Plants that fill 25 kg paper bags still stack many of them by hand. The work injures backs and is hard to staff. An integrator needs a robotic palletizing arm cell: an arm that takes filled bags one at a time from a short feed table and builds them into pallet loads. Stacking must go on while a full pallet is exchanged for an empty one.

The hall is dusty, at 5 to 40 °C, and runs two shifts. Bags reach the table without a powered feed. Integrators will also place the same arm in other layouts, with feed and pallets anywhere around it, and fit other tools. If a main joint runs away, something mechanical must stop it at the end of its range. The site supplies the fence, the control cabinet with its servo amplifiers, 400 V three-phase power and air at 6 bar.

The maker is a machine builder working in small batches. Tooling must pay back on 200 cells a year, and skilled welders are scarce.

| Target | Value |
|---|---|
| Load on the tool mount, gripper included | 165 kg |
| Reach, vertical axis to wrist | at least 2.4 m |
| Speed of the arm's main joints | at least 100°/s |
| Bag | 600 × 400 × 150 mm, 25 kg |
| Pallet load | 1200 × 1000 mm pallet (ISO 6780), six layers of five |
| Bag's error of place | at most 20 mm |
| Effort asked of the attendant | at most 200 N |
| Floor under fixed equipment | at most 4.6 × 5.2 m |
| Mass without cabinet, pallets and bags | at most 2,500 kg |
| Tool mount | ISO 9409-1-125-6-M10 |
| Works cost without cabinet | at most €80,000 |
| Volume | 200 cells a year |

---

**What the bags and pallets ask**

1. *Load cases.* A full pallet carries 30 × 25 = 750 kg. The gripper and a bag weigh about 65 kg, but the arm is sized for 165 kg because other tools will follow. The farthest bag centre lies about 2.1 m from the vertical axis.

2. *Feed.* Without power, the bags must roll down. A 20° table gives 25 × 9.81 × sin 20° = 84 N of pull. Nine of its 13 rollers are brake rollers, governed to 0.4 m/s. The bag then meets a sliding plate on two rubber springs.

3. *Six axes.* A four-axis palletizer is cheaper but keeps its tool level, and these bags lie at 20°. Six axes bank the gripper to the table and level it over the pallet.

4. *Two pallet frames side by side.* With one pallet place, the arm would wait during each exchange. Each frame has a deck with an inner and an outer station, 1,580 mm apart. Driven decks would add two drives per cell, so cost decides for pushing by hand. About 930 kg at 2% rolling resistance needs 180 N. The deck's own edge, 440 mm up, would make the attendant stoop, so each deck has an upright steel bar to push, which ends at 990 mm. It stands at the outer corner beside the index bolt, because the opening tines swing about 180 mm past the load's sides. Eight track rollers carry each deck, shock absorbers stop it and an index bolt holds it. A sensor on the frame sees the bolt's tip, and keeps the arm away from that frame until the deck is locked.

**Holding the arm up**

5. *Proportions.* A 400 mm pedestal puts the shoulder at 1,070 mm. From there the farthest top-layer place needs a span of 2,070 mm, out of 2,375 available. Without the pedestal it would need 2,300. The lower arm is 1,075 mm long. The forearm runs 1,280 mm forward and 225 mm above the elbow.

6. *Spring balancer.* With 165 kg and the arm leaning 76°, the shoulder sees an estimated 9,300 N m. With a 4,900 N m reducer, a counterweight would have to give the other 4,400 N m. At a 0.5 m radius it would weigh about 900 kg and break the mass limit. Three nested coil springs in a swinging can give an estimated 5,700 N m there instead. They leave at most an estimated 4,880 N m, at 30° of lean, so one 4,900 N m reducer size is chosen for both shoulder and elbow, though 20 N m to spare is too little to trust to an estimate.

7. *Wrist motors over the elbow.* At the wrist, their 45 kg would add 45 × 9.81 × 1.28 = 565 N m to the elbow. Over the elbow they add almost nothing. Three nested shafts carry the drives through the forearm.

8. *Drives.* Two motor sizes, 30 and 12 N m, cover six axes and keep purchasing simple.

| Axis | Steady need at 165 kg | Continuous torque available |
|---|---|---|
| J1 | none, only acceleration | 30 × 159.5 × 0.8 = 3,800 N m |
| J2 | 4,880 N m (estimate, load centred at the flange) | 30 × 210 × 0.78 = 4,900 N m |
| J3 | load alone: 165 × 9.81 × 1.495 = 2,420 N m | 4,900 N m |
| J4 | as J5 at worst | 1,060 N m |
| J5 | load centre 0.3 m beyond the flange: 830 N m | 960 N m |
| J6 | set by the tool's offset | 600 N m, or 165 kg at 0.37 m |

   The sums for J3 to J5 leave out the arm's own weight, which must be added before release. At 110°/s the J2 motor turns at 3,850 of its 4,000 rpm. Each reducer's own main bearings carry its joint; J5 has a support bearing on the far side as well. The 24 M12 screws in each arm hub hold 19,700 N m by friction, against a 12,000 N m peak.

9. *Forearm.* It is a 130 mm aluminium tube with a 12 mm wall. The load bends it with 1,870 N m near the elbow, which is 16 MPa. Iron would also do, but would hang more mass on the springs.

10. *Runaway.* Polyurethane pads take a light touch. Behind them, 32 × 3 mm steel tubes fold at an estimated 80 kN and are then replaced. J1 turns a full circle, so its stop is a finger that the turret tips from side to side.

**Taking a soft bag without tearing it**

11. *Tines, not cups or clamps.* Dusty paper leaks under suction. Side clamps at 1 g of lift and 0.3 friction would squeeze the bag with about 820 N a side. Two combs of eight tines reach under it instead. Tines and rollers share a 76 mm pitch, so a 15 mm tine has 5.5 mm each side between 50 mm rollers.

12. *Comb drive.* A 40 mm cylinder on a 113 mm lever gives 750 × 0.113 = 85 N m. Half a bag at the tine tips plus one presser needs about 31 N m.

13. *Release.* The tine tips dip to 50 mm below the bag as they open. To clear the neighbouring bags by 10 mm, a bag is let go 150 + 50 + 10 = 210 mm above its place. Two guided cylinders at 2 bar send it off flat, but follow it for only the first 25 mm.

**Keeping dust out and cables alive**

14. The harness hangs in a loop in the pedestal, rises through the hollow J1 drive and runs up inside the lower arm. No motor wire crosses the wrist. Air and signals for the gripper end at a bracket on the forearm. A separate dress pack goes on from there and is changed as a wearing part. Lip seals, O-rings and foam gaskets close the gear rooms and the panel.

**Making 200 a year**

- Base, turret, lower arm, elbow, wrist and balancer can: ductile iron, sand cast. Patterns pay back at this volume. Welded boxes would need the scarce welders, and dies cost too much. Seats are milled and holes drilled in jigs.
- Forearm: A356, sand cast, with both ends turned.
- Gears and the wrist's geared shafts: 16MnCr5, hobbed or ball-milled, case-hardened and ground.
- Forearm shafts, comb shafts and balancer pins: C45, turned, with running surfaces ground.
- Pedestal: cut and bent S235 plate, welded, with its top faced afterwards.
- Gripper: mostly cut aluminium plate. The bearing seats are milled after welding.
- Table and pallet frames: sawn sections, welded. Rails and end plate are bent sheet.
- Edges that saw or mill leave sharp are filed before coating.
- Bought: motors, reducers, bearings, cylinders, valves, rollers, shock absorbers, sensors and clamps.

**Assembly and service**

1. Anchor the pedestal. Join turret, J1 reducer and base, set them on it, then add the J1 motor.
2. Fit the J2 reducer and motor, then the lower arm.
3. Compress the springs in a press, close the can and pin it in.
4. Build elbow, shafts and forearm as one unit and bolt it on.
5. Plug the wrist onto its three splines before the wrist motors go in, while the shafts still turn freely.
6. Fit gripper and harness, fill with grease and set the axes at their zero marks.
7. Place the table and frames, and teach the pick point.

A plug in each arm hub gives access to the input gear's screw when a motor is changed.

**Check against the brief**

| Target | Verdict |
|---|---|
| 165 kg | Not shown with the tool hanging down: J2's estimated need is within a tenth of its rating, so its torque must be measured on the first arm; missed with the tool held level and the load centred 0.3 m beyond the flange, where J2 needs about 5,370 of its continuous 4,900 N m, so such tools must be derated. Can the buyer live with that, or should J2 get a dearer, heavier motor and reducer, good for at least 5,900 N m, a tenth above that estimate? |
| Reach 2.4 m | Met: 2,655 mm with J2 at 76° |
| 100°/s | Met: 110°/s on J1 to J3 |
| Bag and pallet load | Met; the nearest bottom-layer place folds the elbow to within a degree of its limit |
| 20 mm error of place | To be tested; the bag falls 210 mm unguided |
| 200 N effort | To be tested at the handle; estimate 180 N, to which rubbing kerbs may add, as the handle is off the middle |
| Floor 4.6 × 5.2 m | Met: 4.15 × 4.62 m |
| 2,500 kg | Met: about 2,200 kg |
| Tool mount | Met: six M10 on a 125 mm circle, with an 80 mm register |
| €80,000 | Not costed, which is due before release; hand-pushed decks, two motor sizes, the shared reducer and sand castings serve it |
| 200 a year | To be tested; the processes are chosen for it |
| Dusty hall, 5 to 40 °C, two shifts | Not shown: seals are drawn against the dust, but motors and grease need a run at both temperatures, and the life of reducers and bearings has to be worked out |
| Stacking during an exchange | Open: the two decks allow it, but only with the interlocked guarding named below |
| Feed and pallets anywhere around the arm | Met: J1 turns 2 × 180 = 360° |
| Mechanical stop of a runaway | Missed on J1 and J2 with 165 kg, so their crush tubes must be made longer, as set out below; met on J3 by estimate |

Trade-offs I accept, save where a change or test is due before release; the model still lacks all of these changes:

- The outer, middle and inner springs reach an estimated 720, 770 and 810 MPa. All three are therefore coiled from chrome-vanadium bar, 51CrV4, and preset, but their fatigue life is open. Before release, an endurance test must set when they are changed, and J2's brake must be shown to hold the arm with one of them broken.
- The J1 and J2 crush tubes miss the runaway with 165 kg: at 113 and 114°/s the links bring 4.9 and 3.9 kJ, and the tubes take an estimated 4.7 and 3.6. Before release they must be made longer, by an amount that a crush test of the 80 kN estimate has to set, and this makes both stops bulkier: J1's finger must still hold the turret as it leans further, and the arm's lugs for J2 must move apart, since further out they would strike the balancer. J1's amplifier is set to trip at 3,000 rpm, or 113°/s, as its motor could drive the turret at 4,000 × 6 / 159.5 = 150°/s. J2's motor can reach only 4,000 × 6 / 210 = 114°/s. At that speed J3 brings about 1.1 kJ, and its tubes take an estimated 2.5.
- The dress pack bends too tightly near the ends of wrist travel. Before release, a trial on the arm must find how far J4 to J6 may turn with it fitted, and the controller must be limited to that.
- The decks have no guard, so the site's fence must keep people from the arm at the loading stations. Before release, each opening in that fence needs interlocked guarding that keeps the attendant from the arm while it stacks on at the other frame.
- The table has no diagonal brace, and needs none: if its two short legs alone took the bag stop's 950 N, this would stress them to 475 × 500 / 5,100 = 47 MPa, and S235 yields at 235.

design.py (build123d, millimetres) builds the pieces and their assembly, and ends with product, the parts list, where each made piece names the folder of its shop programs. Its other words: bodies: what moves as one, the first standing still; joins: how the copies of a body hold; joints: a tree, each at 0 in the pose drawn; stops: copies that meet at the end of a range; loops: pins that close a linkage; couples: gears, screws, belts and cables; followers: pushed along until they touch; springs: their two ends; order: each copy with the way it comes from, and how far; show: about six seconds of the product at work; stands: false if it is held, hung or bolted down; mounted: what a wall, door or bench holds; pushed: stays until it is moved on; yearly: how many are made in a year; spec: the ratings, loads, sizes and flows of such a product; drives: what moves each axis; tools: tool points with their payload; harnesses: wires and cables with their ends, holds and runs, cut to length; tolerances: datums, sizes and fits that matter, by piece. Part 1 of 7:

FILE: design.py
"""Bag palletizing cell: a six-axis 165 kg arm on a pedestal, a swing-tine gripper, a roller table and two pallet frames."""
import math
from functools import cache
from typing import NamedTuple

from build123d import *


CUT, KEEP = Mode.SUBTRACT, Mode.INTERSECT
PITCH = {3: 0.5, 4: 0.7, 5: 0.8, 6: 1, 8: 1.25, 10: 1.5, 12: 1.75, 16: 2, 20: 2.5, 22: 1.5, 33: 2}
CORE = {3: 2.5, 4: 3.3, 5: 4.2, 6: 5, 8: 6.8, 10: 8.5, 12: 10.2, 16: 14, 20: 17.5, 22: 20.5, 33: 31}
CLEAR = {3: 3.4, 4: 4.5, 5: 5.5, 6: 6.6, 8: 9, 10: 11, 12: 13.5, 16: 17.5, 20: 24}
HEAD = {3: 5.5, 4: 7, 5: 8.5, 6: 10, 8: 13, 10: 16, 12: 18, 16: 24, 20: 30}
HEX_KEY = {3: 2.5, 4: 3, 5: 4, 6: 5, 8: 6, 10: 8, 12: 10, 16: 14, 20: 17}
WASHERS = {8: (8.4, 16, 1.6), 10: (10.5, 25, 4), 12: (13, 20, 2), 20: (21, 37, 3)}  # ISO 7089; M10 DIN 7349, M12 ISO 7092: bore, outside, thickness
WAYS = {"+x": ((0, 1, 0), (1, 0, 0)), "-x": ((0, 1, 0), (-1, 0, 0)), "+y": ((0, 0, 1), (0, 1, 0)),
        "-y": ((1, 0, 0), (0, -1, 0)), "+z": ((1, 0, 0), (0, 0, 1)), "-z": ((1, 0, 0), (0, 0, -1))}


def facing(way, x=0, y=0, z=0):
    """A frame at a point, with its z the given way."""
    return Plane((x, y, z), *WAYS[way]).location


def polar(radius, angle, centre=(0, 0)):
    return centre[0] + radius * math.cos(math.radians(angle)), centre[1] + radius * math.sin(math.radians(angle))


def ring(radius, count, first=0):
    return [polar(radius, first + 360 * k / count) for k in range(count)]


def groups(radius, count, step):
    """Three groups of holes between the three crankshafts of a reducer."""
    return [polar(radius, middle + step * (k - (count - 1) / 2)) for middle in (60, 180, 300) for k in range(count)]


def corners(x, y):
    return [(x, y), (-x, y), (-x, -y), (x, -y)]


def both_sides(half):
    return half + [(x, -y, *radius) for x, y, *radius in half[::-1]]


class Holes(NamedTuple):
    """Like holes that start in the plane of a frame and run along its -z."""
    frame: Location
    spots: list
    d: float
    depth: float
    through: bool = True
    thread: int = 0
    thread_depth: float = 0
    counterbore: tuple = ()
    countersink: float = 0
    reamed: bool = False

    def mouths(self):
        return [self.frame * Pos(*spot) for spot in self.spots]

    def moved(self, place):
        return self._replace(frame=place * self.frame)


def tapped(frame, size, depth, through=False, spots=((0, 0),)):
    return Holes(frame, spots, CORE[size], depth if through else depth + math.ceil(2 * PITCH[size]), through, size, depth)


def port(frame, size, depth):
    """A grease passage, tapped at its mouth."""
    return Holes(frame, [(0, 0)], CORE[size], depth, True, size, 1.5 * size + 2)


def zero_mark(axis, radius, angle, z):
    """A drilled witness mark on a rim round the z of a frame."""
    return Holes(axis * Rot(0, 0, angle) * facing("+x", radius, 0, z), [(0, 0)], 3, 4, False)


class Bolts(NamedTuple):
    """A screwed joint: the frame lies in the joint's face, its z toward the heads; grip is the metal under a head and its washer."""
    frame: Location
    spots: list
    size: int
    length: float
    grip: float
    washer: float = 0

    def clear(self, sunk=0, countersunk=False):
        return Holes(self.frame * Pos(0, 0, self.grip + sunk), self.spots, CLEAR[self.size], self.grip + sunk,
                     counterbore=(HEAD[self.size] + 2, sunk) if sunk else (), countersink=2.24 * self.size * countersunk)

    def taps(self, through=0):
        depth = through or math.ceil(self.length - self.grip - self.washer + 1.6 * PITCH[self.size])
        return tapped(self.frame, self.size, depth, bool(through), self.spots)

    def heads(self, *places):
        return [place * self.frame * Pos(*spot, self.grip + self.washer) for place in places for spot in self.spots]


class Dowels(NamedTuple):
    """Pins that locate a joint: the frame lies in the joint's face, and each pin stands half in either side."""
    frame: Location
    spots: list
    d: int
    length: float

    def lower(self, through=0):
        return Holes(self.frame, self.spots, self.d, through or self.length / 2 + 2, bool(through), reamed=True)

    def upper(self, through=0):
        return self._replace(frame=self.frame * facing("-z"), spots=[(x, -y) for x, y in self.spots]).lower(through)


class Reducer(NamedTuple):
    pilot_d: float
    flange_d: float
    body_d: float
    out_d: float
    bore_d: float
    start: float
    seat: float
    flange_end: float
    body_end: float
    face: float


class Motor(NamedTuple):
    square: float
    flange: float
    flats: float
    length: float
    spigot_d: float
    shaft_d: float
    shaft: float
    tip_thread: int
    cap: float
    o_ring: float


class Flange(NamedTuple):
    """A flange bent up from a straight edge of a sheet; the sheet lies left of the edge."""
    start: tuple
    end: tuple
    angle: float
    leg: float


# ---- Axes. Each link has x forward, y to its left and z up.
PEDESTAL_H, SHOULDER_X, SHOULDER_Z, ARM_L, ELBOW_RISE, FOREARM_L, HAND_L = 400, 312, 670, 1075, 225, 1280, 215
HEADING, LEAN, DIP, SLOPE = 96.8, 33.3, 41.5, 20
SHOULDER = (SHOULDER_X, SHOULDER_Z)
J2_RANGE, J3_RANGE = (-60, 76), (-56, 170)
LEAD, FIT, SLIP, PRESS, TIGHT = 1, 0.04, 0.02, 0.08, 0.01  # lead-in chamfer; on a diameter: running play, play of a keyed hub, interference of a bush and of a bearing
EDGE_BREAK = 0.5  # on the cut edges that a hand meets, where a piece is too large to be tumbled
CLOSURE = 0.06  # a bush is bored this much over size, since pressing it in closes it
SHRINK = 0.02  # a gear of the wrist's drives is ground this much under size and shrunk on

# ---- Bought drives
MAIN_MOTOR = Motor(174, 18, 162, 215, 114.3, 35, 55, 12, 70, 125)
WRIST_MOTOR = Motor(130, 14, 122, 160, 110, 24, 43, 8, 60, 117)
CAP_PLATE, CAP_H, SPIGOT_H, CORD = 8, 24, 4, 3
SOCKET_BACK, SOCKET_H, SHAFT_SHOULDER, MOTOR_BEARINGS, MOTOR_BEARING_W = 32, 12, 6, (-20, -9), 9
J1_REDUCER = Reducer(400, 490, 490, 340, 136, 4, 26, 84, 84, 96)
MAIN_REDUCER = Reducer(280, 325, 250, 226, 58, 26, 40, 62, 128, 143)
J4_REDUCER = Reducer(170, 210, 210, 150, 72, -35, 0, 26, 26, 43)
J5_REDUCER = Reducer(160, 196, 156, 136, 38, 60, 72, 86, 115, 122)
J6_REDUCER = Reducer(128, 166, 126, 112, 28, 158, 173, 184, 192, 198)
MAIN_MOTOR_BOLTS = Bolts(Pos(), ring(100, 4, 45), 12, 30, MAIN_MOTOR.flange)
WRIST_MOTOR_BOLTS = Bolts(Pos(), ring(72.5, 4, 45), 8, 25, WRIST_MOTOR.flange)
J1_CASE_BOLTS = Bolts(Pos(0, 0, J1_REDUCER.seat), ring(224, 12, 7), 16, 65, 41)
J1_OUT_BOLTS = Bolts(Pos(0, 0, J1_REDUCER.face), groups(145, 4, 16), 16, 45, 24)
MAIN_CASE_BOLTS = Bolts(Pos(0, 0, MAIN_REDUCER.seat), ring(152, 16), 12, 40, 22)
HUB_BOLTS = Bolts(Pos(0, 0, MAIN_REDUCER.face), groups(99, 5, 13) + groups(78, 3, 17), 12, 45, 25, WASHERS[12][2])  # at 60 kN each they hold 19,700 N m, against a peak of 12,000
J4_CASE_BOLTS = Bolts(Pos(), ring(95, 12, 15), 8, 55, 38)
J4_OUT_BOLTS = Bolts(facing("-z", z=J4_REDUCER.face), ring(59, 8, 22.5), 10, 80, 64)
J5_CASE_BOLTS = Bolts(Pos(0, 0, J5_REDUCER.seat), ring(89, 12, 15), 8, 25, 14)
J5_OUT_BOLTS = Bolts(Pos(0, 0, J5_REDUCER.face), ring(52, 8, 22.5), 10, 30, 14)
J6_CASE_BOLTS = Bolts(Pos(0, 0, J6_REDUCER.seat), ring(74, 6, 30), 10, 25, 11)
J6_OUT_BOLTS = Bolts(Pos(0, 0, J6_REDUCER.face), ring(48, 8, 22.5), 8, 20, 8)

# ---- Pedestal and base
BASE_X, BASE_Y, BASE_CORNER, BASE_REAR, BOX_X, BOX_H = 352, 305, 30, 340, 415, 215
FOOT_T, CROSS_X, CROSS_Y, CROSS_H, BASE_TOP, BASE_WALL, DRAFT = 30, 192, 202, 168, 212, 16, 1.2
BOX_Y = BASE_Y - BASE_CORNER
HALF_FOOTPRINT = [(-BASE_X, BOX_Y), (BASE_CORNER - BASE_X, BASE_Y), (BASE_REAR - BASE_CORNER, BASE_Y), (BASE_REAR, BOX_Y), (BOX_X, BOX_Y)]
PEDESTAL_TOP, PEDESTAL_FOOT, PEDESTAL_WALL, PEDESTAL_BEND, MANHOLE_R = 28, 20, 6, 8, 220
PEDESTAL_WALL_H = PEDESTAL_H - PEDESTAL_TOP - PEDESTAL_FOOT
PEDESTAL_SEAMS, SEAM_STEP = (-CROSS_X, BASE_REAR - BASE_CORNER - 36), 2  # each side plate is welded in between two corners, a little behind them
BASE_BOLTS = Bolts(Pos(), corners(270, 240) + corners(228, 274), 20, 55, FOOT_T - 2, WASHERS[20][2])
BASE_CORNER_HOLES = corners(300, 278)  # two for dowels, two for jacking screws
BASE_DOWELS = Dowels(Pos(), BASE_CORNER_HOLES[1::2], 16, 40)
HATCH_AT, HATCH_W, HATCH_H, HATCH_LAP = facing("-z", 0, PEDESTAL_WALL_H / 2), 460, 300, 30  # in the rear wall, to tighten the anchors and drain J1
GASKET_T, GASKET_GAP = 3, 2  # closed-cell EPDM under hatch and panel: as cut, and as squeezed
HATCH_BOLTS = Bolts(Pos(), corners(215, 135) + corners(72, 135) + ring(215, 2), 6, 16, PEDESTAL_WALL + GASKET_GAP)
J1_AT = facing("-z", z=300)
J1_SEAT_Z = J1_AT.position.Z - J1_REDUCER.face
CEILING_Z = J1_SEAT_Z - J1_OUT_BOLTS.grip
PIPE_D, PIPE_BORE, PIPE_FLANGE_D, PIPE_L, PIPE_GROOVE = 100, 90, 136, 175, (95, 10, 14)
PIPE_NOSE, PIPE_LEAD = (2.5, 7), (1.5, 2.6)  # across and along: the pipe's 20 degree cone for the lip seal, and the base's 30 degree cone for the O-ring
PIPE_BOLTS = Bolts(facing("-z"), ring(60, 4, 45), 6, 16, 6)
PIPE_AT = Pos(0, 0, CEILING_Z)
PANEL_AT, PANEL_W, PANEL_H, PANEL_T, PANEL_LAP = facing("+x", BOX_X, 0, 84), 520, 160, 6, 20
PANEL_BOLTS = Bolts(Pos(), corners(250, 71) + corners(85, 71), 6, 20, PANEL_T + GASKET_GAP)

# ---- Turret
DISC_R, DRUM_R, RIM_Z, DRUM_Z, DECK_Z, GEAR_ROOM_R, GEAR_ROOM_Z = 285, 250, 300, 352, 365, 184, 336
TURRET_Z = J1_AT.position.Z - J1_REDUCER.seat
HOUSING_R, HOUSING_BORE_R, HOUSING_Y = 220, 184, (-80, 100)
J2_Y, J3_Y, MOTOR_WALL, HOUSING_FACE = -13, -18, 24, 65  # the motor's seat on the joint's axis, and depths from it
J2_AT = facing("+y", SHOULDER_X, J2_Y, SHOULDER_Z)
J1_MODULE, J1_PINION, J1_WHEEL, J1_FACE, J1_GEAR_Z = 3, 24, 116, 26, 304
J1_MOTOR_XY, TOWER_Z = polar(J1_MODULE * (J1_PINION + J1_WHEEL) / 2, -82), 490
J1_MOTOR_AT = facing("-z", *J1_MOTOR_XY, TOWER_Z)
PIVOT, CAN_Y, PIVOT_BOSS_R, CHEEK_IN, CHEEK_OUT = (-295, 645), 155, 60, 145, 195
CHEEKS = [facing(way, PIVOT[0], CAN_Y + side * CHEEK_OUT, PIVOT[1]) for way, side in (("+y", 1), ("-y", -1))]
PIN_D, PIN_HEAD_D, PIN_HEAD_T = 40, 94, 8
PIN_BOLTS = Bolts(Pos(), ring(34, 3), 6, 20, PIN_HEAD_T)
PIPE_SEAL = (PIPE_D, 125, 12)

# ---- End stops, met a degree past the controller's limits
# A polyurethane pad takes a touch at teaching speed. In a runaway the amplifiers trip, and the steel tube behind the pad folds at 80 kN over two thirds of its length;
# the stop is then replaced. The tubes of J1, J2 and J3 take 4.7, 3.6 and 2.5 kJ; at 110 degrees a second with 165 kg the links bring 4.6, 3.6 and 1.0.
CRUSH_D, CRUSH_WALL, CRUSH_NOSE, CRUSH_VENT, CRUSH_L, BUFFER_T, OVERRUN = 32, 3, 4, 8, {"J1": 90, "J2": 70, "J3": 50}, 5, 1
# J2 and J3: a dowelled block on a milled seat, with a tube at each end, between two cast lugs of the other link.
STOP_SPAN, STOP_HALF, STOP_H, STOP_ANGLE = 25.5, 38, 38, {"J2": 159, "J3": 180}  # half the angle between the pads, half the block's length, its height, its angle from upright
STOP_SIN, STOP_COS = math.sin(math.radians(STOP_SPAN)), math.cos(math.radians(STOP_SPAN))
BUFFER_R = {axis: (STOP_HALF + (CRUSH_L[axis] + BUFFER_T) * STOP_COS) / STOP_SIN for axis in STOP_ANGLE}
STOP_R = {axis: (STOP_HALF * STOP_COS + CRUSH_L[axis] + BUFFER_T) / STOP_SIN for axis in STOP_ANGLE}
STOP_AT, STOP_SEAT = facing("+y", SHOULDER_X, HOUSING_Y[1] - 3, SHOULDER_Z) * Rot(0, 0, STOP_ANGLE["J2"]) * Pos(STOP_R["J2"], 0), (20, 48)
STOP_BOLTS, STOP_DOWEL = Bolts(Pos(), [(0, -23), (0, 23)], 12, 45, 25), Dowels(Pos(), [(0, 0)], 20, 50)
# J1 turns a full circle, so its stop is a finger on the base's side, which the turret's dog tips against one of two tubes.
J1_STOP_AT, J1_STOP_Y, J1_STOP_BOSS = facing("+y", 0, BASE_Y - 5, 60), 120, 36
J1_STOP_BOLTS = Bolts(Pos(), both_sides([(0, J1_STOP_Y), (76, J1_STOP_Y)]), 12, 45, 25)
J1_STOP_DOWELS = STOP_DOWEL._replace(spots=both_sides([(38, J1_STOP_Y)]))
FINGER_L, FINGER_TAIL, FINGER_W, FINGER_T, FINGER_BORE, FINGER_SWING = 255, 28, 45, 40, 25, 13
CRUSH_ARM, CRUSH_TILT, POST = 205, 8, (40, 40, 50)  # a tube meets the finger this far from its pivot, and stands square to it at half its stroke
DOG_W, DOG_H, DOG_R = 40, 36, 360

# ---- Lower arm
HUB_R, HUB_RECESS_R, HEAD_R, HEAD_RECESS_R, ARM_INNER_Y, ARM_WALL = 176, 156, 144, 127, 104, 9
ARM_OUTER = [(262, -185), (328, 390), (272, 900), (150, 1225)]  # y, z along the outer face
CRANK, LUG_R, LUG_Y, EYE_R, EYE_W = (-207, -45), 50, 272, 42, 50
SKIRT_FACE, SKIRT_RECESS, RIB_TOP, HUB_PLUG_SEAT = 68, 78, 205, 180  # depths from the motor's seat
HUB_SPOT, SPOKE_W, SPOKE_BLEND = (24, 3), 16, 20  # the spot face under each hub screw; a spoke, and its blends into boss and rim
HUB_WEB = MAIN_REDUCER.face + HUB_BOLTS.grip + HUB_SPOT[1]
HUBS = [facing("+y", 0, J2_Y, 0), facing("+y", 0, J3_Y, ARM_L)]
J3_STOP_AT = facing("-y", 0, ARM_INNER_Y - 2, ARM_L) * Rot(0, 0, 90 - STOP_ANGLE["J3"]) * Pos(STOP_R["J3"], 0)
LUG_AT, INNER_LUG_AT = facing("+y", CRANK[0], LUG_Y, CRANK[1]), facing("-y", CRANK[0], ARM_INNER_Y, CRANK[1])

# ---- Balancer, along z from its pivot
CAN_R, CAN_BORE_R, CAN_REAR, CAN_FRONT, CAN_FLATS, CAN_COVER_T, CAN_MOUTH_R = 132, 120, -190, 295, 284, 30, 55
CAN_BOLTS = Bolts(Pos(0, 0, CAN_FRONT), ring(138, 8, 22.5), 12, 45, CAN_COVER_T)
CAN_CAP_BOLTS = Bolts(facing("-z", z=CAN_REAR), ring(70, 4, 45), 6, 16, 6)
ROD_D, ROD_THREAD, ROD_L, EYE_L, GUIDE_D, GUIDE_L, BUSH_D, PIVOT_BUSH_L = 40, 33, 460, 66, 60, 110, 50, 18
SPRING_PLATE_T, SPRING_PILOT, SPRING_STEP = 38, 26, 6
COILS = OUTER_SPRING, MIDDLE_SPRING, INNER_SPRING = (230, 22, 8.25, 665), (176, 18, 10, 615), (130, 14, 12.75, 575)  # outside, wire, active coils, free length

# ---- Elbow gearbox and forearm
RING_R, RING_Y, BOX_REAR, BOX_FRONT, BOX_WALL, GEAR_COVER_T = 180, -22, 110, 250, 20, 25
J3_AT = facing("+y", 0, J3_Y, 0)
FORE_AT = facing("+x", 0, 0, ELBOW_RISE)
WRIST_MODULE, WRIST_FACE = 2, 20
STAGES = {"J4": (50, 75, 215, 204), "J5": (50, 68, 149.5, 172), "J6": (25, 42, 63.5, 134)}  # pinion, wheel, the motor's bearing, x of the teeth
MOTOR_YZ = {axis: polar(WRIST_MODULE * (small + large) / 2, angle) for axis, (small, large, angle, _) in STAGES.items()}
GEAR_ROOM = [(0, 0, 80), (*MOTOR_YZ["J6"], 36), (*MOTOR_YZ["J5"], 58), (*MOTOR_YZ["J4"], 58)]
GEAR_COVER_BOLTS = Bolts(Pos(0, 0, BOX_FRONT), [polar(r + BOX_WALL / 2, angle, (y, z)) for (y, z, r), angles in
                         zip(GEAR_ROOM, ((-60, -30, 0), (40, 100), (80, 160), (180, 240, 300))) for angle in angles], 10, 30, 14)
GEAR_COVER_DOWELS = Dowels(Pos(0, 0, BOX_FRONT), [(0, -99), polar(GEAR_ROOM[3][2] + BOX_WALL / 2, 210, MOTOR_YZ["J4"])], 10, 24)
RETAINER_BOLTS = Bolts(facing("-z", z=BOX_FRONT), ring(49, 4), 6, 12, 4)
TUBE_REAR, TUBE_FRONT, TUBE_R, TUBE_WALL, BELL_R, TUBE_SPIGOT_D = BOX_FRONT + GEAR_COVER_T, 1000, 65, 12, 106, 116
FOREARM_BOLTS = Bolts(Pos(0, 0, TUBE_REAR), ring(82, 12, 15), 10, 40, 22, WASHERS[10][2])
FOREARM_DOWEL = Dowels(FOREARM_BOLTS.frame, [polar(82, 180)], 10, 24)
TUBE_PADS, TUBE_PAD_H, TUBE_FLANGE_R, TUBE_SPIGOT_H, TUBE_TAPER, BELL_DEPTH, BELL_THROAT_R, BELL_ROOT = (560, 740), 82, 96, 4, 6, 38, 76, 905
TUBE_RIB_R = 40  # two ribs inside the tube feed its pads and its bulkhead from the flange as the casting freezes
J4_AT = Pos(0, 0, TUBE_FRONT)
SHAFT_SEAL, BULKHEAD_X, BULKHEAD_BORE, TUBE_HUB_R = (55, 72, 8), 920, 62, 69  # a wall in the bell and a seal on the J4 shaft close the J4 reducer's grease room
# Parallel keys to DIN 6885 by the shaft's size: width, height, depth in the shaft. The wrist's gears are shrunk on, and the weakest seat (17 x 18)
# grips with 85 N m against a peak of 46; their keys only lock them, so thin tubes and hubs take a small low one, DIN 6885-3.
KEYS, LOW_KEY, KEY_L = {17: (5, 5, 3), 24: (8, 7, 4), 25: (8, 7, 4), 35: (10, 8, 5)}, (6, 4, 2.5), 18
B6003, B6005, B6006, B6007, B6010, B6011, HK1712 = (17, 35, 10), (25, 47, 12), (30, 55, 13), (35, 62, 14), (50, 80, 16), (55, 90, 18), (17, 23, 12)
SHAFTS = {"J4": (55, 39, 50, 64, 219, 266, 933, 985), "J5": (35, 22, 30, 38, 183, 217, 1021, 1058),
          "J6": (20, 0, 17, 19, 134, 182, 1063, 1099)}  # outside, bore, rear seat, teeth of the front spline; x of the ends and shoulders
# The wrist plugs onto three involute splines, one after the other; at the peak their flanks bear 25 MPa at most.
SPLINE_MODULE, SPLINE_LEAD, SHAFT_NECK = 0.8, 1.5, 12
# A needle bearing in the ground mouth of each tube centres the next shaft, on a hardened and ground journal. They see 3,950 and 3,500 rpm at most, and bear 8,000 in grease.
NK3220 = (32, 42, 20)
STEADIES = {"J5": ("J4", NK3220), "J6": ("J5", HK1712)}
NEEDLE_SEATS = {tube: (outside - 2 * TIGHT, SHAFTS[tube][7] - width - LEAD, SHAFTS[tube][7]) for tube, (_, outside, width) in STEADIES.values()}
JOURNALS = {axis: (d - TIGHT, NEEDLE_SEATS[tube][1] - 6, SHAFTS[axis][6]) for axis, (tube, (d, _, _)) in STEADIES.items()}

# ---- Wrist
KNUCKLE_R, KNUCKLE_Y, NECK_Z, CUFF_R, CUFF_BORE_R, J5_DRUM_R, J5_DRUM = 68, 62, 50, 84, 46, 107, (45, 100)
WRIST_REAR, BEVEL_ROOM_D = TUBE_FRONT + J4_REDUCER.face - FOREARM_L, 85
BEVEL_MODULE, BEVEL_FACE, BEVEL_ADDENDUM, LARGE_BEVEL, SMALL_BEVEL, BACKLASH = 3, 9, 2.4, 26, 18, 0.15
NECK_BEARINGS, J5_PINION_END, J6_PINION_END = (51, 106), 150, 180  # back from the wrist centre
SIDE_MODULE, SIDE_TEETH, SIDE_R, SIDE_ROOM_R = 2.5, 44, 74, 60
SIDE_X = SIDE_MODULE * SIDE_TEETH
CROSS_BEARING_Y, SIDE_Y, SIDE_FLOOR_Y, SIDE_GEAR_END, SIDE_FACE_Y, SIDE_COVER_T = 46, 64, 78, 98, 100, 16
BRIDGE_R, NOSE_R, NOSE_X, CHEEK_R, CHEEK_T, NOSE_PAD_R, NOSE_PAD_ANGLE = 38, 91, (138, 190), 72, 25, 97, -50
BRIDGE_END, BRIDGE_WALL = -20, 12  # the bridge's blind end is cored out to an even wall
SIDE_SEAL = (45, 65, 8)
SIDE_AT = facing("-y", 0, SIDE_FACE_Y, 0) * Rot(180, 0, 0)
SIDE_BOLTS = Bolts(Pos(), [polar(67, a) for a in (90, 145, 215, 270)] + [polar(67, a, (SIDE_X, 0)) for a in (-90, -35, 35, 90)], 6, 20, 9)
SIDE_DOWELS = Dowels(Pos(), [(22, 67), (SIDE_X - 22, -67)], 6, 16)
# The hand's left side rides in the wrist body on a hollow trunnion, which also carries the first cross shaft's inner bearing.
B61816, SUPPORT_Y, TRUNNION_PILOT_D, TRUNNION_FLANGE_D, TRUNNION_FLANGE_T = (80, 100, 10), 51, 86, 114, 5
TRUNNION_BOLTS = Bolts(Pos(0, 0, SIDE_FLOOR_Y - TRUNNION_FLANGE_T), ring(50, 6), 5, 12, TRUNNION_FLANGE_T)
J5_AT, J6_AT = facing("-y"), facing("+x")
J5_DOWEL, J5_DOWEL_L = Holes(Pos(0, 0, J5_REDUCER.face + CHEEK_T), ring(52, 2), 10, CHEEK_T, reamed=True), 36
PULL_THREADS = {10: (6, 10), 20: (10, 18)}  # ISO 8735: the thread in a dowel's end, and its depth
FLANGE_D, FLANGE_PILOT_D = 160, 80  # ISO 9409-1-125-6-M10
TOOL_BOLTS = Bolts(Pos(0, 0, HAND_L), ring(62.5, 6), 10, 30, 12, WASHERS[10][2])
TOOL_DOWEL_ANGLE = 30  # the register centres the tool, and a diamond pin clocks it
TOOL_DOWEL = [polar(62.5, TOOL_DOWEL_ANGLE)]

# ---- Gripper: z up from the tool face, y along the bag
PLATE_X, PLATE_Y, PLATE_Z, PLATE_T, ADAPTER_D, COLUMN_D, GUSSET_T = 235, 190, -90, 12, 150, 70, 10
PLATE_UNDER = PLATE_Z - PLATE_T
COMB_X, COMB_Z, COMB_SHAFT_D, COMB_SEAT_D, LEVER_Y, LEVER_T, LEVER_R = 194, -138, 30, 25, 220, 20, 45
LEVER_PIN, TRUNNION, BRACKET_GAP, OPENING = (-12, 113), (35, -25), 52, 40
BLOCK_W, BLOCK_T, BLOCK_DROP, BLOCK_Y, COMB_BUSH_D = 80, 20, 23, 180, 36
BLOCK_SEAT, SWING_BUSH = 1, (12, 14)  # the blocks' seats are milled this deep after welding; the bushes at both ends of a swing cylinder
BLOCK_RISE = PLATE_UNDER + BLOCK_SEAT - COMB_Z
BAR_X, BAR_Z, BAR_T, BAR_H, BAR_L, NOTCH = 232, -215, 20, 40, 590, 4
TINE_T, TINE_H, TINE_REACH, TINE_PITCH, TINES = 15, 16, 135, 76, 8
TINE_Y = [TINE_PITCH * (k - (TINES - 1) / 2) for k in range(TINES)]
PAD_X, PAD_W, PAD_T, PAD_L, PRESSER = 102, 40, 10, 590, (46, 108, -160, -35)
PAD_TRAVEL = (-15, 25)  # of the pressers from the top of a full bag
BAG, BAG_TOP = (400, 600, 150), -223
BLOCK_BOLTS = Bolts(facing("-y", 0, BLOCK_RISE, 0), [(-30, 0), (30, 0)], 8, 70, BLOCK_RISE + BLOCK_DROP)
BLOCKS = [Rot(0, 0, turn) * facing("-y", COMB_X, y, COMB_Z) for turn in (0, 180) for y in (-BLOCK_Y, BLOCK_Y)]
TINE_BOLTS = Bolts(Pos(0, 0, NOTCH), [(y, 0) for y in TINE_Y], 8, 20, 7)
BAR_BOLTS = Bolts(Pos(), corners(LEVER_Y, 10), 8, 25, 11)
LEVER_CAP_BOLTS = Bolts(Pos(), ring(19, 6, 30), 4, 12, 5)
PRESSER_BOLTS = Bolts(facing("+x", PAD_X - PRESSER[0] / 2, 0, -135), corners(20, 15), 6, 55, PRESSER[0])
PAD_BOLTS = Bolts(facing("-z", PAD_X, 0, BAG_TOP + PAD_T), [(0, -20), (0, 20)], 6, 20, PAD_T)

# ---- Roller table, in the gripper's frame, and its legs
ROLLER_D, ROLLER_L, ROLLER_AXLE, ROLLERS, RAIL_X, RAIL_T, BED_Z, RAIL_TOP = 50, 492, 12, 13, 250, 4, -465, -355
ROLLER_Z = BAG_TOP - BAG[2] - ROLLER_D / 2
ROLLER_Y = [TINE_PITCH * (k - 3) for k in range(ROLLERS)]
BED_Y, RAIL_STEP_Y, SHEET_BEND, END_PLATE_X, END_PLATE_TOP = (-352, 715), 290, 5, 295, -237
TUBE, TUBE_T, TABLE_X, LEG_Y, BRACE_Z = 40, 3, 275, (-322, 690), 170
STOP_PIN_X, STOP_PIN_Z, STOP_PIN_D, STOP_PIN_L, STOP_PLATE_T = 173, -320, 16, 100, 6
END_T, END_BEND, SLEEVE_D = 8, 12, 14
TABLE_FOOT_T, TABLE_ANCHOR_Y = 6, 36  # a foot with a tab for an M10 floor anchor
# All but the lowest rollers are brake rollers, which let a bag down at 0.4 m/s, so that it brings 4.5 J to the stop plate
# That slides on its pins against two rubber springs, which take this in 11, at 690 N and 29 per cent of squeeze. The pins' shoulders end the stroke at 9 J and 950 N
FREE_ROLLERS = 4
STOP_FACE_Y, STOP_STROKE, STOP_SHOULDER_D, STOP_SPRING_D, STOP_CLIP = -BAG[1] / 2 - 1, 16, 22, 45, (15.2, 21, 1)  # DIN 471, 16
STOP_GAP = STOP_FACE_Y - STOP_PLATE_T - BED_Y[0]
RAIL_BOLTS = Bolts(Pos(0, 0, BED_Z), [(x, y) for x in (-TABLE_X, TABLE_X) for y in (-250, 620)], 8, 55, RAIL_T)
END_BOLTS = Bolts(Pos(0, 0, BED_Z), [(x, LEG_Y[0]) for x in (-220, -120, 120, 220)], 8, 65, END_T, WASHERS[8][2])  # each is pulled with 2.2 kN at most

# ---- Pallet frames
FRAME_L, FRAME_W, FRAME_H, CHANNEL, FRAME_BAY, FRAME_LEG_X = 3060, 1505, 400, (120, 55, 8), 1165, (-1195, -35, 1125)
FRAME_CENTRES = [(-2163, -922), (-2163, 798)]
CROSS_TUBE, TRACK_GAP, BEARER, RIB = (50, 120, 4), 50, (14, 30), (50, 25, 3)
FRAME_GUSSET, FRAME_GUSSET_T, DECK, DECK_T, DECK_SHIFT = (95, 120), 8, 1370, 8, 790
PALLET, PALLET_XY, LAYERS = (1000, 1200, 130), (-2997, -897), 6  # ISO 6780
SPAN = FRAME_W - 2 * CHANNEL[1]
# A deck is pushed by hand between its two stations (180 N when loaded), on eight rollers that run between two kerbs.
# At each station two shock absorbers under it (140 J, against 116 at 0.5 m/s) meet stops on the frame's end, a finger's gap beyond its edge, and an index bolt drops into the frame's side.
# At the inner station a sensor sees the bolt's tip; without its signal the controller keeps the arm away from that frame
DECK_LEVEL, DECK_ROLLER, DECK_ROLLER_X, KERB = FRAME_H + 34, (32, 14), (-370, -125, 125, 370), (10, 6)
ROLLER_STUD = (12, 12, 25)  # KR32: diameter, plain shank and whole length; M12 x 1.5
DECK_STOP, BUFFER_LUG, BUFFER_THREAD, BUFFER_Y, FINGER_GAP = (20, 30, 50), (40, 30, 30), 22, 560, 25  # the gap is that of ISO 13854
LATCH, LATCH_LIFT, LATCH_TIP, SENSOR_GAP = (-640, SPAN / 2 + 30), 20, 58, 2
DECK_HANDLE = (30, 550)  # diameter and length; it stands over a bearer at the corner by the index bolt, where the opening tines don't pass
FRAME_FOOT_T = 8  # inside each leg, for an M12 floor anchor

# ---- Cable ways
CLAMP_H, CLIP_H, CLAMP_W = 29, 16.5, 30  # DIN 3015-1, groups 5 and 2: from the seat to the bundle's middle, and along the bundle
CLAMP_BOLTS = Bolts(Pos(), [(0, -26), (0, 26)], 6, 65, 2 * CLAMP_H)
CLIP_BOLTS = Bolts(Pos(), [(0, -13), (0, 13)], 6, 45, 2 * CLIP_H)
BASE_POST = facing("-z", 200, 0, 20)  # it hangs from the ceiling; its clamp faces the panel's window
BASE_CLAMPS = [facing("+x", BASE_POST.position.X + CLAMP_W / 2, 0, 40) * Rot(0, 0, 90)]
TURRET_CLAMPS = [facing("-y", -50, CAN_Y - CHEEK_OUT, 625) * Rot(0, 0, 90), facing("-y", SHOULDER_X, HOUSING_Y[0], SHOULDER_Z - 178),
                 facing("-y", SHOULDER_X + 178, HOUSING_Y[0], SHOULDER_Z) * Rot(0, 0, 90)]
ARM_CLAMPS = [facing("-y", 120, ARM_INNER_Y, 470) * Rot(0, 0, 90), facing("+x", 208, 225, 880) * Rot(0, 0, 70)]
ELBOW_TOP = 366
ELBOW_CLAMPS = [facing("+z", 200, -20, ELBOW_TOP) * Rot(0, 0, -90)]
*TUBE_CLIPS, OUTLET_PAD = [facing("-x", -TUBE_PAD_H, 0, x) * Rot(0, 0, -90) for x in (430, TUBE_PADS[1], 600)]
OUTLET_T, OUTLET_AT, OUTLETS = 3, facing("+x", -22), [(-16, 24), (16, 24)]  # a bracket with the gripper's air outlet and socket
OUTLET_BOLTS = CLIP_BOLTS._replace(length=16, grip=OUTLET_T)
HAND_CLIP = facing("-y", 90, -J5_REDUCER.face - CHEEK_T)
GRIPPER_CLIP = Pos(115, -120, PLATE_Z)
EARTH_BOLTS = Bolts(Pos(), [(0, 0)], 6, 8, 0.7)
EARTHS = {"base": facing("+x", BASE_CLAMPS[0].position.X, 0, 130), "turret": facing("-y", -150, CAN_Y - CHEEK_OUT, 750), "arm": facing("-y", 25, ARM_INNER_Y, 600), "elbow": facing("+z", 228, -66, ELBOW_TOP)}
PORT_R = 108  # beside a main motor
TURRET_PORTS = [tapped(facing("+z", -150, -75, DRUM_Z), 10, 16, True), port(J2_AT * facing("-z", 0, -PORT_R), 10, MOTOR_WALL),
                tapped(facing("+z", -115, -115, DRUM_Z), 12, 16, True), port(J2_AT * facing("-z", PORT_R, 0), 12, MOTOR_WALL)]
ELBOW_PORTS = [port(J3_AT * facing("-z", 0, -PORT_R), 10, MOTOR_WALL), port(facing("+z", 148, -60, ELBOW_TOP), 10, 48),
               port(J3_AT * facing("-z", -PORT_R, 0), 12, MOTOR_WALL), port(FORE_AT * Pos(*MOTOR_YZ["J4"]) * facing("-y", 0, -GEAR_ROOM[3][2] - BOX_WALL - 2, 205), 12, BOX_WALL + 3)]
J1_DRAIN = port(facing("-z", *polar(112, 120), CEILING_Z), 12, J1_OUT_BOLTS.grip)  # under the reducer; the plug in the turret is its vent
PORT_BOSS_R, PORT_SPREAD = 12, 45  # the forearm's nipple and plug sit on spot-faced bosses, this far above and below the middle of its right side
FOREARM_PORTS = [port(Rot(0, 0, 180 + side * PORT_SPREAD) * facing("+x", BELL_R - 1, 0, 946), size, 40) for side, size in ((-1, 10), (1, 12))]
ARM_PORTS = [port(hub * Pos(0, 0, HUB_PLUG_SEAT), 16, 34) for hub in HUBS]  # they pass the key of the input gear's screw, to change a motor
WRIST_PORTS = [port(facing("+z", -208, 0, CUFF_R - 14), 10, 26), port(facing("-z", z=8 - KNUCKLE_R), 6, 20)]
HAND_PORTS = [port(facing(way, SIDE_X / 2, SIDE_FLOOR_Y + 8, side * SIDE_R), 6, SIDE_R - SIDE_ROOM_R) for way, side in (("+z", 1), ("-z", -1))]
# Two marks face each other across each axis at its zero. They find the motor's turn, and its encoder gives the rest
ZERO_MARKS = {"base": [zero_mark(Pos(), 273, 135, 194)], "turret": [zero_mark(Pos(), DISC_R, 315, TURRET_Z + 8), zero_mark(J2_AT, HOUSING_R, 110, 105)],
              "arm": [zero_mark(HUBS[0], HUB_R, 110, 124), zero_mark(HUBS[1], RING_R, 225, SKIRT_FACE + 6)], "elbow": [zero_mark(J3_AT, RING_R, 225, HOUSING_FACE - 6)],
              "forearm": [zero_mark(Pos(), BELL_R, 180, TUBE_FRONT - 6)], "wrist": [zero_mark(J6_AT, CUFF_R, 180, WRIST_REAR + 6), zero_mark(J5_AT, J5_DRUM_R, 90, J5_DRUM[1] - 8)],
              "hand": [zero_mark(J5_AT, CHEEK_R, 90, J5_REDUCER.face + 6), zero_mark(J6_AT, NOSE_R, NOSE_PAD_ANGLE, NOSE_X[1] - 7)], "flange": [zero_mark(Pos(), FLANGE_D / 2, NOSE_PAD_ANGLE + 180, J6_REDUCER.face + 4)]}


# ======== Sketches and features
def outline(points):
    """A face from its corners; a third number is the corner's radius."""
    ends = []
    for before, here, after in zip(points[-1:] + points[:-1], points, points[1:] + points[:1]):
        p = Vector(*here[:2])
        if len(here) < 3:
            ends.append((p, p))
            continue
        a, b = (Vector(*before[:2]) - p).normalized(), (Vector(*after[:2]) - p).normalized()
        half = math.acos(a.dot(b)) / 2
        run = here[2] / math.tan(half)
        ends.append((p + a * run, p + (a + b).normalized() * (here[2] / math.sin(half) - here[2]), p + b * run))
    return joined(ends)


def joined(ends):
    """A face from points and three-point arcs, with straight lines between them."""
    edges = []
    for here, after in zip(ends, ends[1:] + ends[:1]):
        if len(here) == 3:
            edges.append(Edge.make_three_point_arc(*here))
        if (after[0] - here[-1]).length > 1e-6:
            edges.append(Edge.make_line(here[-1], after[0]))
    face = Face(Wire(edges))
    return face if face.normal_at().Z > 0 else joined([part[::-1] for part in ends[::-1]])


def belt(circles, grow=0):
    """The outline of a belt round circles (x, y, radius), taken anticlockwise."""
    leaves = [math.degrees(math.atan2(b[1] - a[1], b[0] - a[0]) - math.acos((a[2] - b[2]) / math.dist(a[:2], b[:2])))
              for a, b in zip(circles, circles[1:] + circles[:1])]
    return joined([[Vector(*polar(c[2] + grow, on + (off - on) % 360 * share, c)) for share in (0, 0.5, 1)]
                   for c, on, off in zip(circles, leaves[-1:] + leaves[:-1], leaves)])


def rect(u0, u1, v0, v1, radius=0):
    return outline([(u, v, radius) if radius else (u, v) for u, v in ((u0, v0), (u1, v0), (u1, v1), (u0, v1))])


def disc(radius, centre=(0, 0)):
    return Face(Wire.make_circle(radius, Plane((*centre, 0))))


def regular(flats, sides):
    return outline(ring(flats / 2 / math.cos(math.pi / sides), sides, 180 / sides))


def pad(sketch, axis, start, end, mode=Mode.ADD, at=Pos(), taper=0):
    """Extrudes a sketch along an axis. It is drawn in y, z for x; in x, z for y; in x, y for z."""
    plane, way = {"x": (facing("+x", x=start), (1, 0, 0)), "y": (facing("-y", y=start), (0, 1, 0)), "z": (Pos(0, 0, start), (0, 0, 1))}[axis]
    extrude(sketch.moved(at * plane), abs(end - start), dir=Vector(*toward(at, *way)) * math.copysign(1, end - start), taper=taper, mode=mode)


def spin(profile, mode=Mode.ADD, at=Pos()):
    """Revolves corners (radius, z) about the z of a frame."""
    revolve(outline(profile).moved(at * facing("-y")), Axis(at.position, toward(at)), mode=mode)


def stepped(outside, inside=(), lead=0.5):
    """A turned profile from (diameter, from, to) steps, with lead-in chamfers at the ends."""
    def side(steps, way):
        points = [(d / 2, z) for d, *ends in steps for z in ends]
        (r0, z0), (r1, z1) = points[0], points[-1]
        first = [(r0 + way * lead, z0), (r0, z0 + lead)] if r0 and lead else points[:1]
        last = [(r1, z1 - lead), (r1 + way * lead, z1)] if r1 and lead else points[-1:]
        return first + points[1:-1] + last
    return side(outside, -1) + side(inside or [(0, outside[0][1], outside[-1][2])], 1)[::-1]


def bore(at, seats, stock=0):
    """Cuts (diameter, mouth, floor) seats along the z of a frame: with a lead-in, or as cast, with stock all round."""
    for d, mouth, floor in seats:
        way, r = math.copysign(1, floor - mouth), d / 2 - stock
        if stock:
            pad(disc(r), "z", mouth - way * stock, floor - way * stock, CUT, at)
        else:
            spin([(0, mouth), (r + LEAD, mouth), (r, mouth + way * LEAD), (r, floor), (0, floor)], CUT, at)


def drill(*patterns):
    cutters = []
    for holes in patterns:
        r, deep = (holes.thread or holes.d) / 2, holes.thread_depth or holes.depth
        if holes.counterbore:
            wide, sunk = holes.counterbore
            profile = [(wide / 2, 0), (wide / 2, -sunk), (r, -sunk)]
        elif holes.countersink:
            profile = [(holes.countersink / 2, 0), (r, r - holes.countersink / 2)]
        else:
            profile = [(r, 0)]
        profile += [(r, -deep)] + [(holes.d / 2, -deep), (holes.d / 2, -holes.depth)] * (deep < holes.depth)
        cutter = Solid.revolve(outline([(0, 0), *profile, (0, -holes.depth)]).moved(facing("-y")), 360, Axis.Z)
        cutters += [cutter.moved(mouth) for mouth in holes.mouths()]
    add(cutters, mode=CUT)


def on_fold(spot, flanges):
    return any(Edge.make_line(start, end).distance_to((spot.X, spot.Y, 0)) < 0.01 for start, end, _, _ in flanges)


def break_edge(builder, sketch, flanges=()):
    """Chamfers the edges on the outline of a placed sketch, but for those that a flange is bent from."""
    rim, plane = sketch.outer_wire(), Plane(sketch)
    level = [edge for edge in builder.edges() if abs(plane.to_local_coords(edge @ 0.5).Z) < 0.01]
    chamfer([edge for edge in level if rim.distance_to(edge @ 0.5) < 0.01 and not on_fold(edge @ 0.5, flanges)], EDGE_BREAK)


def fold(flanges, thickness, radius):
    """Adds bent flanges to a sheet that lies on z = 0."""
    for start, end, angle, leg in flanges:
        run = Vector(*start) - Vector(*end)
        arcs = [[Vector(*polar(r, angle * share - 90, (0, radius + thickness))) for share in (0, 0.5, 1)] for r in (radius + thickness, radius)]
        tips = [arc[-1] + Vector(*polar(leg, angle)) for arc in arcs]
        section = joined([arcs[0], tips[:1] * 2, tips[1:] * 2, arcs[1][::-1]])
        pad(section, "z", 0, run.length, at=Plane((*end, 0), Vector(0, 0, 1).cross(run), run).location)


def tooth_angle(module, teeth, radius):
    """Half the angle of a 20 degree involute tooth at a radius."""
    involute = lambda a: math.tan(a) - a
    base = module * teeth / 2 * math.cos(math.radians(20))
    return math.degrees((math.pi / 2 - BACKLASH / module) / teeth + involute(math.radians(20)) - involute(math.acos(min(base / radius, 1))))


def cut_teeth(module, teeth, start, end):
    """Cuts the gaps of a spur gear; a tooth lies on +x."""
    pitch = module * teeth / 2
    root, tip = pitch - 1.25 * module, pitch + 1.15 * module
    foot = max(root, pitch * math.cos(math.radians(20)))
    on = lambda r, side: Vector(*polar(r, 180 / teeth + side * (180 / teeth - tooth_angle(module, teeth, r))))
    gap = joined([[on(root, -1)] * 2, [on(r, -1) for r in (foot, pitch, tip)], [on(r, 1) for r in (tip, pitch, foot)], [on(root, 1)] * 2])
    extrude([gap.moved(Pos(0, 0, start) * Rot(0, 0, 360 * k / teeth)) for k in range(teeth)], end - start, dir=(0, 0, 1), mode=CUT)


def spline_sizes(axis):
    """The diameters of a spline: its tips, over which the bearings pass, the neck in which the hob runs out, and the hub's bore."""
    teeth = SHAFTS[axis][3]
    return round(SPLINE_MODULE * (teeth + 1.75), 1), round(SPLINE_MODULE * (teeth - 2.75), 1), round(SPLINE_MODULE * (teeth - 1.5))


def cut_spline(axis, shoulder, neck, end):
    """Cuts neck, nose cone and teeth at the end of a shaft."""
    tip, floor = (d / 2 for d in spline_sizes(axis)[:2])
    spin([(floor, shoulder), (tip + 1, shoulder), (tip + 1, shoulder + neck), (floor, shoulder + neck)], CUT)
    spin([(tip - SPLINE_LEAD, end), (tip + 1, end - SPLINE_LEAD - 1), (tip + 1, end)], CUT)
    cut_teeth(SPLINE_MODULE, SHAFTS[axis][3], shoulder + neck, end)


def spline_corners(axis):
    """The outline of the broach for a splined hub."""
    teeth = SHAFTS[axis][3]
    radii = [spline_sizes(axis)[2] / 2 - 0.1] + [SPLINE_MODULE * (teeth / 2 + rise) for rise in (-0.25, 0.4, 1.15)]
    flank = [(r, tooth_angle(SPLINE_MODULE, teeth, r) + math.degrees(SLIP / r)) for r in radii]
    return [polar(r, 360 * k / teeth + side * half) for k in range(teeth) for side in (-1, 1) for r, half in flank[::-side]]

def bevel_gap(teeth):
    """Flank, round root and flank of a mitre gear's tooth gap, on its back cone; the apex is the origin."""
    virtual = teeth * math.sqrt(2)
    cone = BEVEL_MODULE * virtual / 2
    flank = [Vector(*polar(cone + h, 180 / virtual - tooth_angle(BEVEL_MODULE, virtual, cone + h), (-cone, 0))) for h in (3, 0.4, -2.1)]
    other = [Vector(p.X, -p.Y) for p in flank[::-1]]
    root = Edge.make_tangent_arc(flank[-1], Edge.make_three_point_arc(*flank) % 1, other[0])
    place = Rot(0, 0, 180 / teeth) * Rot(0, 45, 0) * Pos(0, 0, cone)
    return [flank, [flank[-1], root @ 0.5, other[0]], other], place


def bevel_faces(teeth):
    """The front and the back face of a mitre gear, from its apex."""
    pitch = BEVEL_MODULE * teeth / 2
    return pitch - 3.5, pitch + 5


def bevel(teeth, shank, inside=()):
    """A mitre gear on +z from its apex, with the steps of its hub or shaft behind it."""
    pitch, (front, back) = BEVEL_MODULE * teeth / 2, bevel_faces(teeth)
    inner, rise = pitch - BEVEL_FACE / math.sqrt(2), BEVEL_ADDENDUM / math.sqrt(2) / pitch
    profile = stepped([(2 * inner, front, back)] + shank, inside)
    spin([(2 * inner - front, front), (inner * (1 + rise), inner * (1 - rise)), (pitch * (1 + rise), pitch * (1 - rise)), (2 * pitch - back, back)] + profile[3:])
    arcs, place = bevel_gap(teeth)
    ends = [joined([[p * f for p in arc] for arc in arcs]).outer_wire().moved(place * Pos(0, 0, (f - 1) * pitch * math.sqrt(2))) for f in (0.7, 1.05)]
    gap = Solid.make_loft(ends, ruled=True)
    add([gap.moved(Rot(0, 0, 360 * k / teeth)) for k in range(teeth)], mode=CUT)


def key_sizes(d):
    return KEYS.get(d, LOW_KEY)


def keyway_sizes(d):
    """The width of a hub's keyway, and its top from the axis."""
    width, height, seat = key_sizes(d)
    return width, d / 2 + height - seat + 0.2


def keyway(d, start, end):
    width, top = keyway_sizes(d)
    pad(rect(0, top, -width / 2, width / 2), "z", start, end, CUT)


def key_outline(middle, width, length=KEY_L):
    return belt([(0, middle + way * (length - width) / 2, width / 2) for way in (-1, 1)])


def keyseats(seats):
    for d, middle in seats:
        width, _, seat = key_sizes(d)
        pad(key_outline(middle, width), "x", d / 2 - seat, d / 2 + 1, CUT)


def point(frame, x=0, y=0, z=0):
    return list((frame * Pos(x, y, z)).position)


def toward(frame, x=0, y=0, z=1):
    return list((frame * Pos(x, y, z)).position - frame.position)


# ======== Castings. With stock, a body is the raw casting: its seats and faces carry that much more metal.
REGISTER_PLAY = 0.12  # of the large seats, which are milled by circling
BASE_SEATS = [(J1_REDUCER.out_d + REGISTER_PLAY, BASE_TOP, J1_SEAT_Z), (PIPE_D + REGISTER_PLAY, J1_SEAT_Z, CEILING_Z - 8)]
CEILING_R, LAND_R = 165, 200


def panel_window():
    return rect(PANEL_LAP - PANEL_W / 2, PANEL_W / 2 - PANEL_LAP, PANEL_LAP - PANEL_H / 2, PANEL_H / 2 - PANEL_LAP, 15)


def base_skin(stock=0):
    cross = [(1 - BASE_X, CROSS_Y), (-226, CROSS_Y), (-CROSS_X, 238), (-CROSS_X, BASE_Y - 1), (CROSS_X, BASE_Y - 1), (CROSS_X, 238), (226, CROSS_Y), (BOX_X + 5 + stock, CROSS_Y)]
    box = [(270, CROSS_Y - 4), (BASE_REAR + 2, BOX_Y - 1), (BOX_X + 5 + stock, BOX_Y - 1), (BOX_X + 5 + stock, 140), (350, 130)]
    with BuildPart() as skin:
        pad(outline(both_sides(HALF_FOOTPRINT[:-1] + [(BOX_X + 6 + stock, BOX_Y)])), "z", -stock, FOOT_T, taper=DRAFT)
        fillet(skin.edges().group_by(Axis.Z)[-1], 3)
        pad(outline(both_sides(cross)), "z", 0, CROSS_H, taper=DRAFT)
        pad(outline(both_sides(box)), "z", 0, BOX_H, taper=DRAFT)
        spin([(0, 160), (299, 160), (298, 172), (274, 185, 12), (268, BASE_TOP - 3, 14), (LAND_R, BASE_TOP - 3),
              (LAND_R - (3 + stock) / 30, BASE_TOP + stock), (0, BASE_TOP + stock)])
        if stock:
            pad(rect(4 - CROSS_X, CROSS_X - 4, BASE_Y - 14, BASE_Y - 1 + stock), "z", -stock, CROSS_H - 1, taper=DRAFT)
        else:
            pad(rect(4 - CROSS_X, CROSS_X - 4, BASE_Y - 14, BASE_Y + 2), "z", 0, FOOT_T, taper=DRAFT)
            pad(rect(-CROSS_X, CROSS_X, J1_STOP_AT.position.Y, BASE_Y), "z", FOOT_T, CROSS_H, CUT)
            split(bisect_by=Plane.YZ.offset(BOX_X), keep=Keep.BOTTOM)
    return skin.part


def base_room(stock=0):
    """The hollow of the base, open below and at the panel"""
    x, y = CROSS_X - BASE_WALL - 2, CROSS_Y - BASE_WALL - 2
    cross = [(BASE_WALL + 2 - BASE_X, y, 12), (-x, y, 40), (-x, BASE_Y - BASE_WALL - 2, 12), (x, BASE_Y - BASE_WALL - 2, 12), (x, y, 40), (BOX_X - 24, y, 12)]
    with BuildPart() as room:
        pad(outline(both_sides(cross)), "z", -stock, CROSS_H - BASE_WALL)
        fillet(room.edges().group_by(Axis.Z)[-1], 8)
        spin([(0, 140), (235, 140), (235, 156), (205, CEILING_Z), (CEILING_R, CEILING_Z), (CEILING_R - 3, CEILING_Z - stock), (0, CEILING_Z - stock)])
        pad(rect(288, 332, -y, y, 8), "z", 140, BOX_H - BASE_WALL)
        for side in (-1, 1):
            pad(outline([(288, side * 150, 6), (288, side * 190, 6), (348, side * 252, 6), (BOX_X - 24, side * 252, 6), (BOX_X - 24, side * 156, 6)]), "z", -stock, BOX_H - BASE_WALL)
        pad(panel_window(), "z", -48, 12, at=PANEL_AT)
        pad(rect(-CLAMP_W / 2, CLAMP_W / 2, -40, 40, 6), "z", -CEILING_Z, 0, CUT, BASE_POST)
        for y in (-J1_STOP_Y, J1_STOP_Y):
            pad(rect(-18, 110, y - 22, y + 22, 16), "z", -J1_STOP_BOSS, 0, CUT, J1_STOP_AT)
    return room.part


BASE_HOLES = {"top": [BASE_BOLTS.clear(sunk=2)._replace(counterbore=(40, 2))], "under": [J1_OUT_BOLTS.clear().moved(J1_AT), PIPE_BOLTS.taps().moved(PIPE_AT), J1_DRAIN],
              "foot": [BASE_DOWELS.upper(FOOT_T), tapped(Pos(0, 0, FOOT_T), 16, FOOT_T, True, BASE_CORNER_HOLES[::2])],
              "jig": [PANEL_BOLTS.taps().moved(PANEL_AT), *[CLAMP_BOLTS.taps().moved(place) for place in BASE_CLAMPS], EARTH_BOLTS.taps().moved(EARTHS["base"]),
                      J1_STOP_BOLTS.taps().moved(J1_STOP_AT), J1_STOP_DOWELS.lower().moved(J1_STOP_AT), *ZERO_MARKS["base"]]}


def make_base():
    skin, room = base_skin(), base_room()
    with BuildPart() as base:
        add(skin)
        add(room, mode=CUT)
        bore(Pos(), BASE_SEATS)
        spin([(0, 0), (BASE_SEATS[1][0] / 2 + PIPE_LEAD[0], 0), (BASE_SEATS[1][0] / 2, PIPE_LEAD[1]), (0, PIPE_LEAD[1])], CUT, PIPE_AT)
        drill(*sum(BASE_HOLES.values(), []))
    return base.part


REDUCER_SEATS = [(MAIN_REDUCER.flange_d + 2, HOUSING_FACE, MAIN_REDUCER.seat), (MAIN_REDUCER.pilot_d + REGISTER_PLAY, MAIN_REDUCER.seat, MOTOR_WALL),
                 (MAIN_MOTOR.spigot_d, MOTOR_WALL, -8)]
J1_SEATS, GREASE_ROOM_R = [(J1_REDUCER.pilot_d + REGISTER_PLAY, TURRET_Z, RIM_Z + 2)], 130
SEAL_SEATS = [(PIPE_SEAL[1], GEAR_ROOM_Z, GEAR_ROOM_Z + PIPE_SEAL[2] + 2), (PIPE_D + 6, GEAR_ROOM_Z + PIPE_SEAL[2] + 2, DECK_Z + 8)]
J1_BEARING_Z, TOWER_CORE_D, PINION_ROOM_D = 72, 106, 84
TOWER_SEATS, MOTOR_LEAD = [(MAIN_MOTOR.spigot_d, 0, 8), (B6011[1] + SLIP, J1_BEARING_Z - 8, J1_BEARING_Z + B6011[2] + 1)], [(MAIN_MOTOR.spigot_d, 0, 10)]  # the pinion's bearing slides in, and floats
MOTOR_PAD_R, MOTOR_PAD_H, CHEEK_WINDOW, BUTTRESS_HOLE, BUTTRESS_HOLE_R = 122, 8, (-100, 85, DECK_Z, 590), (270, 402), 30


def motor_square(motor, grow=0):
    half = motor.square / 2 + grow
    return rect(-half, half, -half, half, 16)


def stop_seat(at, inward, stock):
    """The boss under a stop block, which runs inward to the joint's ring, and its milled seat."""
    across, along = STOP_SEAT
    pad(rect(-inward, across + 8, -along - 2, along + 2, 14), "z", -36, -4, at=at)
    pad(rect(-across, across, -along, along, 6), "z", -5, stock, at=at)
